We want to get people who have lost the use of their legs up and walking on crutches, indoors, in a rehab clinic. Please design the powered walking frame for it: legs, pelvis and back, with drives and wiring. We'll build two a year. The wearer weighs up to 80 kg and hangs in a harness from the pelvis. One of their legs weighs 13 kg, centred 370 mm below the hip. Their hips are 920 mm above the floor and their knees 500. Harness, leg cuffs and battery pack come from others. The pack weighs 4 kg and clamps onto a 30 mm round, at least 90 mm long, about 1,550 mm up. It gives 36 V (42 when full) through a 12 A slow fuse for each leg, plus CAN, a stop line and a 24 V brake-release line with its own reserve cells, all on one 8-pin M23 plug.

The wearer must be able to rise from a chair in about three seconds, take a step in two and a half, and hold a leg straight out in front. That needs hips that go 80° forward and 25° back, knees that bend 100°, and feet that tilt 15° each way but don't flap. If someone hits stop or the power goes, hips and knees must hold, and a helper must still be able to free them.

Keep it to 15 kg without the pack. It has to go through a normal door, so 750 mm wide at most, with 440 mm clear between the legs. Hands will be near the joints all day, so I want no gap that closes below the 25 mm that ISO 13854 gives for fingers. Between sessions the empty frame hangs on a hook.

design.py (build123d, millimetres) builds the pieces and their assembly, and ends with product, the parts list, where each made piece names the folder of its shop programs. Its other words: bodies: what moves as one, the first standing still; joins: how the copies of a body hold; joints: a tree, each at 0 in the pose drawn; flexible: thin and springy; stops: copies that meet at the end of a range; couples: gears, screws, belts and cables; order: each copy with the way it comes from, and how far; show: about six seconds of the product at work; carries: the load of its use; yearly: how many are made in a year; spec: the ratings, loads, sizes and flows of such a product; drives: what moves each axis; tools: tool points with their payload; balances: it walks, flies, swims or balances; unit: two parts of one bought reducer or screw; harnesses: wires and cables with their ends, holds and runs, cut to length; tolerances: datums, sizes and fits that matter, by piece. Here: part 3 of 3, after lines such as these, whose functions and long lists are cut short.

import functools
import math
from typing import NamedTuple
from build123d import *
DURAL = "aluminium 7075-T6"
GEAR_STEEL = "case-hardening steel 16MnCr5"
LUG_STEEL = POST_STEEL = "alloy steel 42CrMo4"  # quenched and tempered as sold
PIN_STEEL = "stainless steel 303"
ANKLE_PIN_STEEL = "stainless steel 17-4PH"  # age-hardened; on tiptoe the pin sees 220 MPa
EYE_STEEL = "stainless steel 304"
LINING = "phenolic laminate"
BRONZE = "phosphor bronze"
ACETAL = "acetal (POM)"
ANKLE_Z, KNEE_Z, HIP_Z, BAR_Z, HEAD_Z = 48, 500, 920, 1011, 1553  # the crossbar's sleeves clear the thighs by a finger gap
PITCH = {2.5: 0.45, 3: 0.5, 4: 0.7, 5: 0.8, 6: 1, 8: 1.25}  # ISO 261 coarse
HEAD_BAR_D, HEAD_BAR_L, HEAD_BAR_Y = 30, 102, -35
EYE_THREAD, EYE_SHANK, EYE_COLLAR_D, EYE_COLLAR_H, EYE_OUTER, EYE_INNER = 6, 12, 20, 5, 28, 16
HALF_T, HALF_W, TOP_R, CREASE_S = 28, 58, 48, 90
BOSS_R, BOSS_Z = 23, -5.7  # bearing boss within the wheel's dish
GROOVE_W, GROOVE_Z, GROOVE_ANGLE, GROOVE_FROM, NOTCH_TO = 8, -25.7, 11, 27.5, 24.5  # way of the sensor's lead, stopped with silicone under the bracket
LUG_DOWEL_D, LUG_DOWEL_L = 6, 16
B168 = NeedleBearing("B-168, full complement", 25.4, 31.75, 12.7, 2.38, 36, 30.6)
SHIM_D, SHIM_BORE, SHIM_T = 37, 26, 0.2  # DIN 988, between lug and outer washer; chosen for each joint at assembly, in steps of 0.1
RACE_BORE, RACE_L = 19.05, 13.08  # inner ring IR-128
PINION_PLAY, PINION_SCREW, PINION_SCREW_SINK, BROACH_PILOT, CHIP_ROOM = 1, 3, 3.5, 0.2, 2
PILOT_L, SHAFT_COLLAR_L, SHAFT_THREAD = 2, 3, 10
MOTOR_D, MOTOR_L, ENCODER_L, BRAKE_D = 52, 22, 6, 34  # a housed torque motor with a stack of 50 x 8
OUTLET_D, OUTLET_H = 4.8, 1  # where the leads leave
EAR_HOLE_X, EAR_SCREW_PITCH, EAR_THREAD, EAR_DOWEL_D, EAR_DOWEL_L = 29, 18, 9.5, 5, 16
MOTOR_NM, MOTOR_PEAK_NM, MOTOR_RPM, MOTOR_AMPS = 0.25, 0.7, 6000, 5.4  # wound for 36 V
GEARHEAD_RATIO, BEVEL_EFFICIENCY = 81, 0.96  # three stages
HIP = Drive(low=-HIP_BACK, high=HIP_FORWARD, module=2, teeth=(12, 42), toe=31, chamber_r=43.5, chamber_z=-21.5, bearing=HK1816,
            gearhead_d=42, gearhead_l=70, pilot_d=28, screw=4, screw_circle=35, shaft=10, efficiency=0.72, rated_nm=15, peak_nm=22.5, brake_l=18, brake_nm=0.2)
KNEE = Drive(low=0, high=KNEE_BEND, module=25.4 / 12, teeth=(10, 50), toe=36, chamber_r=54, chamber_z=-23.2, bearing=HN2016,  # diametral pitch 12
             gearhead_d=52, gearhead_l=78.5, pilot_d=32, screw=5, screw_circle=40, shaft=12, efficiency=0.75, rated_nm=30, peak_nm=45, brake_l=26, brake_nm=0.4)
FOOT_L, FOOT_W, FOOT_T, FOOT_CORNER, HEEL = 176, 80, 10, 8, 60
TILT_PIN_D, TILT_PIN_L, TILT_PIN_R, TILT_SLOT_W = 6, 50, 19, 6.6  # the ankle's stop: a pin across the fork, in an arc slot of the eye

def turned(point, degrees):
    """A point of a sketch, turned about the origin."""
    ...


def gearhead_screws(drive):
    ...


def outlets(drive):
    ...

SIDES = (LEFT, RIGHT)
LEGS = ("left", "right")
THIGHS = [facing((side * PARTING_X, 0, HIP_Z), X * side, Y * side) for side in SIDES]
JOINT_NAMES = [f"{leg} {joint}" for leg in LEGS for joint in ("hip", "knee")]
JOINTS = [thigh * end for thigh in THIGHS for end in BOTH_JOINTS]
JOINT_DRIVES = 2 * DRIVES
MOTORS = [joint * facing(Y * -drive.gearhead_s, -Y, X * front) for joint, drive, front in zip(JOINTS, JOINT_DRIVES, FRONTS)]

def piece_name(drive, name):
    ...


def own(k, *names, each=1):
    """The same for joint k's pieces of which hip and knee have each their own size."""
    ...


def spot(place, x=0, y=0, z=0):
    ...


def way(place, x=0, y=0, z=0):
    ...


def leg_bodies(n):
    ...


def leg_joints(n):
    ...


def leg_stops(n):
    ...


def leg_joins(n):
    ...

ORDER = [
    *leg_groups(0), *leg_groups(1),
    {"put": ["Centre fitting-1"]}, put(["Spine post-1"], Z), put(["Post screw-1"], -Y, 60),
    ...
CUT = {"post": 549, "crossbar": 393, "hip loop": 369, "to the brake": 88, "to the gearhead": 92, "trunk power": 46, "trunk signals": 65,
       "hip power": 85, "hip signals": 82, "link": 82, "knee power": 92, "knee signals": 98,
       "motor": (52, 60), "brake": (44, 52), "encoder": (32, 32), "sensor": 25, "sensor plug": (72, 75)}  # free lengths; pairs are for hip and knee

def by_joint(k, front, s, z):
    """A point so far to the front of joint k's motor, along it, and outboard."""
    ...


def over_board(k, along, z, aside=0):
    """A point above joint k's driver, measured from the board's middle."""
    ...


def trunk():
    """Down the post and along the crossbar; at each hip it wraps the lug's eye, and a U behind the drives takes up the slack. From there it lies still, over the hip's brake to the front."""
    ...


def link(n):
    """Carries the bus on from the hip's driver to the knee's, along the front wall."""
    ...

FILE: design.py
# The gearmotor's own leads: its part and that part's diameter, the driver's socket, a point on the way, wire, amps, and each net's colour
MOTOR_LEADS = {
    "motor": ("Motor stator", MOTOR_D, "J3", (4, 10, 3), "AWG18 silicone", MOTOR_AMPS, {"U": "red", "V": "black", "W": "white"}),
    "brake": ("Motor brake", BRAKE_D, "J5", (38, 6, 2), "AWG26 silicone", 0.25, {"COIL": "orange", "BRAKE": "blue"}),
    "encoder": ("Motor encoder", MOTOR_D, "J4", (41, 0), "AWG28 silicone", 0.05,
                {"+3V3": "red", "GND": "black", "HALL1": "yellow", "HALL2": "brown", "HALL3": "grey", "ENCA": "white", "ENCB": "green", "NTC": "violet"})}


def joint_leads(k):
    name, drive, driver, body = JOINT_NAMES[k].capitalize(), JOINT_DRIVES[k], f"Driver board-{k + 1}", f"Thigh body {LEGS[k // 2]}-1"
    leads = [{"name": f"{name} {lead} lead", "after": f"Bracket screw-{4 * k + 1}",
              "ends": {"unit": {"on": own(k, part)[0], "by": "lead", "at": spot(MOTORS[k], d / 2 + OUTLET_H, 0, outlets(drive)[lead]), "out": way(MOTORS[k], x=1), "row": way(MOTORS[k], y=1)},
                       "driver": {"board": driver, "ref": ref}},
              "runs": [["unit", CUT[lead][k % 2], over_board(k, *point), "driver"]],
              "wires": [[net, f"unit.{pin}", f"driver.{pin}", f"{wire} {colour}", amps] for pin, (net, colour) in enumerate(nets.items(), 1)]}
             for lead, (part, d, ref, point, wire, amps, nets) in MOTOR_LEADS.items()]
    notch, *dabs, end = [by_joint(k, *turned((0, r), -GROOVE_ANGLE), GROOVE_Z + 1.2) for r in (BOSS_R - 2, GROOVE_FROM + 3, drive.chamber_r + 5, drive.bay_s + 2)]
    along = list((Vector(dabs[0]) - Vector(notch)).normalized())
    return [*leads, {
        "name": f"{name} sensor lead", "after": f"Sensor screw-{2 * k + 1}",
        "ends": {"sensor": {"board": f"Sensor board-{k + 1}", "ref": "J1"}, "driver": {"board": driver, "ref": "J6"}},
        "holds": {hold: {"by": "glue", "on": body, "at": at, "along": along} for hold, at in zip(("under wheel", "under bracket"), dabs)},
        "runs": [["sensor", CUT["sensor"], notch, "under wheel", round(math.dist(*dabs), 1), "under bracket",
                  CUT["sensor plug"][k % 2], end, over_board(k, -65, -19, -6), over_board(k, -63, -3), "driver"]],
        "wires": [[net, f"sensor.{pin}", f"driver.{pin}", f"AWG28 silicone {colour}", 0.02] for pin, (net, colour) in enumerate((("+3V3", "red"), ("GND", "black"), ("ANGLE", "white")), 1)]}]


HARNESSES = [trunk(), link(0), link(1), *[lead for k in range(len(JOINTS)) for lead in joint_leads(k)]]


def posed(leg, hip=0, knee=0, ankle=0):
    return {f"{leg} hip": hip, f"{leg} knee": knee, f"{leg} ankle": ankle}


def stride(swing, stance):
    """One step: the swinging leg folds, passes the other and reaches out, while the other's sole stays level."""
    phases = (((5, 45, 10), (0, 5, 5), 0.8), ((35, 55, 15), (-8, 3, 11), 0.5), ((26, 8, -8), (-14, 4, 18), 0.9))
    return [{"move": {**posed(swing, *swinging), **posed(stance, *standing)}, "seconds": seconds} for swinging, standing, seconds in phases]


def both_legs(seconds, *angles):
    return {"move": {**posed("left", *angles), **posed("right", *angles)}, "seconds": seconds}


def made(folder, material=DURAL, finish="aluminium"):
    return {"folder": folder, "material": material, "finish": finish}


def gearmotor(drive, case_grams, output_grams, brake_grams):
    name = (f"planetary gearbox {drive.gearhead_d} mm, three stages, {GEARHEAD_RATIO}:1 {drive.rated_nm} N m, {drive.peak_nm} N m peak, hardened hexagon shaft, "
            f"on brushless torque motor {MOTOR_D} mm 36 V {MOTOR_NM} N m with Hall sensors, thermistor, encoder and spring brake 24 V {drive.brake_nm} N m")
    parts = {"Gearhead": ("steel", case_grams), "Gearhead output": ("steel", output_grams), "Motor stator": ("black paint", 125),
             "Motor rotor": ("nickel", 55), "Motor brake": ("zinc steel", brake_grams), "Motor encoder": ("black plastic", 15)}
    pieces = {part: {"bought": name, "material": "steel", "finish": finish, "grams": grams} for part, (finish, grams) in parts.items()}
    pieces["Gearhead"]["threads"] = [{"male": False, "d": drive.screw, "pitch": PITCH[drive.screw], "from": [x, y, 0], "to": [x, y, 2 * drive.screw]} for x, y in gearhead_screws(drive)]
    pieces["Gearhead output"]["threads"] = [{"male": False, "d": PINION_SCREW, "pitch": PITCH[PINION_SCREW], "from": [0, 0, -drive.shaft_l], "to": [0, 0, SHAFT_THREAD - drive.shaft_l]}]
    return {piece_name(drive, part): piece for part, piece in pieces.items()}

def needle_bearing(piece, bearing, *grams):
    name = f"drawn cup needle bearing {bearing.name}, {bearing.bore} x {bearing.d} x {bearing.length}, {bearing.static_kn} kN static"
    return {f"{piece} {part}": {"bought": name, "material": "hardened steel", "finish": "bright steel", "grams": mass} for part, mass in zip(("cup", "needles"), grams)}


def hardened_dowel(d, length, grams):
    return {"bought": f"hardened dowel pin {d} m6 x {length}, steel, ISO 8734", "material": "hardened steel", "finish": "bright steel", "grams": grams}


def joint_drive(k):
    drive = JOINT_DRIVES[k]
    return {"joint": JOINT_NAMES[k], "by": own(k, "Motor stator", "Motor rotor"), "rated": round(MOTOR_NM * drive.gain),
            "peak": round(drive.limit_nm * drive.gain), "speed": round(6 * MOTOR_RPM / (GEARHEAD_RATIO * drive.bevel_ratio)), "brake": True}


# The wearer weighs 80 kg and walks on crutches
# Hip, 49 N m rated and 76 peak, brake 82: swinging a leg asks 28 in a stride, 46 with the knee drawn up, and 69 held straight out.
# Knee, 73 N m rated and 204 peak, brake 225: rising from a seat with wearer, pack and frame over the hips asks 191 without the arms, a stance bend of 15 degrees 57.
WEARER_N, WEARER_LEG_KG, WEARER_LEG_S, HIP_NM, KNEE_NM = 800, 12.9, 370, 70, 191

product = {
    "name": "Lower-limb exoskeleton frame",
    "yearly": 2,
    "pieces": {
        "Centre fitting": made("centre_fitting"),
        "Crossbar": made("crossbar"),
        "Spine post": made("spine_post", POST_STEEL, "nickel"),
        "Head collar": made("head_collar"),
        "Head bar": made("head_bar"),
        "Hip lug left": made("hip_lug_left", LUG_STEEL, "nickel"),
        "Hip lug right": made("hip_lug_right", LUG_STEEL, "nickel"),
        "Access plug": made("access_plug", ACETAL, "light grey plastic"),
        "Thigh body left": made("thigh_body_left"),
        "Thigh body right": made("thigh_body_right"),
        "Thigh cover left": made("thigh_cover_left"),
        "Thigh cover right": made("thigh_cover_right"),
        "Sensor cap": made("sensor_cap"),
        "Motor bracket": made("motor_bracket"),
        "Knee motor bracket": made("knee_motor_bracket"),
        "Bevel pinion": made("bevel_pinion", GEAR_STEEL, "blackened steel"),
        "Knee bevel pinion": made("knee_bevel_pinion", GEAR_STEEL, "blackened steel"),
        "Bevel wheel": made("bevel_wheel", GEAR_STEEL, "blackened steel"),
        "Knee bevel wheel": made("knee_bevel_wheel", GEAR_STEEL, "blackened steel"),
        "Gear guard": made("gear_guard", ACETAL, "black plastic"),
        "Knee gear guard": made("knee_gear_guard", ACETAL, "black plastic"),
        "Axle spacer": made("axle_spacer", BRONZE, "bronze"),
        "Magnet holder": made("magnet_holder"),
        "Driver board": made("driver_board", "FR4", "green"),
        "Sensor board": made("sensor_board", "FR4", "green"),
        "Knee lug": made("knee_lug", LUG_STEEL, "nickel"),
        "Shank socket": made("shank_socket"),
        "Shank tube": made("shank_tube"),
        "Ankle eye": made("ankle_eye"),
        "Ankle fork": made("ankle_fork"),
        "Ankle pin": made("ankle_pin", ANKLE_PIN_STEEL, "stainless steel"),
        "Pressure sleeve": made("pressure_sleeve", PIN_STEEL, "stainless steel"),
        "Ankle washer": made("ankle_washer", PIN_STEEL, "stainless steel"),
        "Friction washer": made("friction_washer", LINING, "#3a2a1c plastic"),
        "Foot plate": made("foot_plate"),
        **gearmotor(HIP, 325, 135, 80),
        **gearmotor(KNEE, 535, 235, 115),
        **needle_bearing("Needle bearing", HIP.bearing, 9.9, 8.1),
        **needle_bearing("Knee needle bearing", KNEE.bearing, 11, 11),
        **needle_bearing("Axle bearing", B168, 9, 13),
        "Inner ring": {"bought": f"hardened and ground inner ring IR-128, {RACE_BORE} x {B168.bore} x {RACE_L}", "material": "hardened steel", "finish": "bright steel", "grams": 22.3},
        "Axle shim": {"bought": f"shim ring {SHIM_BORE} x {SHIM_D} x {SHIM_T}, steel, DIN 988", "material": "steel", "finish": "bright steel", "grams": 0.85},
        "Heat pad": {"bought": "thermal gap filler, silicone, 3 W/m K", "material": "silicone", "finish": "blue rubber", "grams": 1},
        "Sensor magnet": {"bought": "MAGNET 6x2.5"},  # magnetised across its diameter
        "Eye bolt": {"bought": "eye bolt M6, eye 16, stainless A2", "material": EYE_STEEL, "finish": "stainless steel", "grams": 26,
                     "threads": [{"male": True, "d": EYE_THREAD, "pitch": PITCH[EYE_THREAD], "from": [0, 0, 0], "to": [0, 0, -EYE_SHANK]}]},
        "Pack socket": {"bought": "M23 circular power connector, square-flange panel socket, 8 pins, 28 A", "material": "brass, nickel plated", "finish": "nickel", "grams": 42},
        "Cable clip": {"bought": "nylon P-clip 6 mm, 10 wide, M4, black", "material": "pa6", "finish": "black plastic", "grams": 0.7, "flexible": True},
        "Duct sleeve": {"bought": "silicone rubber cable sleeve, bore 6, 9.2 across, 15 long", "material": "silicone", "finish": "black rubber", "grams": 0.7},
        "Ankle bush": {"bought": "flanged composite bush 10 x 12 x 7, flange 18", "material": "mild steel strip with sintered bronze and PTFE lining", "finish": "tin-plated steel", "grams": 2.9},
        "Disc spring": {"bought": "disc spring DIN 2093 B, 20 x 10.2 x 0.8, 748 N", "material": "spring steel 51CrV4", "finish": "blackened steel", "grams": 1.46, "flexible": True},
        "Ankle nut": {"bought": "ISO7040 M8"},
        "Crossbar pin": {"bought": "ISO2338 6x8"},
        "Sleeve pin": {"bought": "ISO2338 4x12"},
        "Shank pin": {"bought": "slotted spring pin ISO 8752 6 x 28, heavy duty, 26.04 kN", "material": "spring steel", "finish": "steel", "grams": 3.6},
        "Ankle stop pin": hardened_dowel(TILT_PIN_D, TILT_PIN_L, 11),
        "Wheel dowel": hardened_dowel(LUG_DOWEL_D, LUG_DOWEL_L, 3.55),
        "Cover dowel": {"bought": "ISO2338 8x20"},
        "Bracket dowel": hardened_dowel(EAR_DOWEL_D, EAR_DOWEL_L, 2.47),
        "Post screw": {"bought": "ISO4762 M6x50"},
        "Head screw": {"bought": "ISO4762 M6x65"},
        "Socket screw": {"bought": "ISO4762 M2.5x6"},
        "Sensor screw": {"bought": "ISO4762 M2.5x4"},
        "Driver screw": {"bought": "ISO4762 M3x6"},
        "Clip screw": {"bought": "ISO4762 M4x8"},
        "Wheel screw": {"bought": "ISO4762 M4x12"},
        "Pinion screw": {"bought": "ISO4762 M3x35"},
        "Gearhead screw": {"bought": "ISO4762 M4x35"},
        "Knee gearhead screw": {"bought": "ISO4762 M5x35"},
        "Guard screw": {"bought": "ISO7380 M3x6"},
        "Bracket screw": {"bought": "ISO4762 M4x16"},
        "Cover screw": {"bought": "ISO4762 M4x35"},
        "Cap screw": {"bought": "ISO10642 M3x8"},
        "Foot screw": {"bought": "ISO10642 M5x20"},
        "Shank bolt": {"bought": "ISO7380 M6x40"},
        "Tube bolt": {"bought": "ISO7380 M6x35"},
        "Shank nut": {"bought": "ISO7040 M6"},
    },
    "bodies": {"pelvis": ["Centre fitting-1"], **leg_bodies(0), **leg_bodies(1)},
    "joins": [*leg_joins(0), *leg_joins(1), ["Access plug-3", "Centre fitting-1", "press"]],  # every screw in a tapped hole also takes medium threadlocker
    # The dowel holes get their last reaming after hardening, through lug and wheel screwed together; the programs ream them singly
    "tolerances": {"together": [*[["Bevel wheel", f"Hip lug {leg}"] for leg in LEGS], ["Knee bevel wheel", "Knee lug"]]},
    "joints": leg_joints(0) + leg_joints(1),
    "stops": leg_stops(0) + leg_stops(1),
    "couples": [couple for k, name in enumerate(JOINT_NAMES) for couple in (
        {"follows": f"{name} pinion", "drive": name, "ratio": -JOINT_DRIVES[k].bevel_ratio * SIDES[k // 2], "between": own(k, "Bevel pinion", "Bevel wheel")},
        {"follows": f"{name} rotor", "drive": f"{name} pinion", "ratio": GEARHEAD_RATIO, "between": own(k, "Motor rotor", "Gearhead output"), "unit": True})],
    "drives": [joint_drive(k) for k in range(len(JOINTS))],
    # The pack, and each of the wearer's legs as one mass at its centre of gravity
    "tools": [{"on": "Head bar-1", "at": [0, HEAD_BAR_Y, HEAD_Z], "payload_kg": 4},
              *[{"on": f"Thigh body {leg}-1", "at": spot(thigh, 0, -WEARER_LEG_S, -HALF_T), "payload_kg": WEARER_LEG_KG} for leg, thigh in zip(LEGS, THIGHS)]],
    "balances": True,  # it walks, and the wearer keeps the balance; empty, it tips backward at about 5 degrees and is hung by its eye
    "harnesses": HARNESSES,
    "order": ORDER,
    "show": [*stride("left", "right"), *stride("right", "left"), both_legs(1.6, 85, 90, 5), both_legs(2)],
    "carries": [{"on": ["Crossbar-1", "Crossbar-2"], "newtons": WEARER_N}, {"on": ["Head bar-1"], "newtons": 40}],  # the wearer in a harness, and the pack
    "spec": {"grams": 15000, "volts": 36,
             "loads": [{"joint": name, "newton_metres": asked} for name, asked in zip(JOINT_NAMES, 2 * (HIP_NM, KNEE_NM))]
             + [{"joint": f"{leg} ankle", "newton_metres": round(WEARER_N * (FOOT_L - HEEL) / 1000)} for leg in LEGS]},  # on tiptoe, against the stop
}
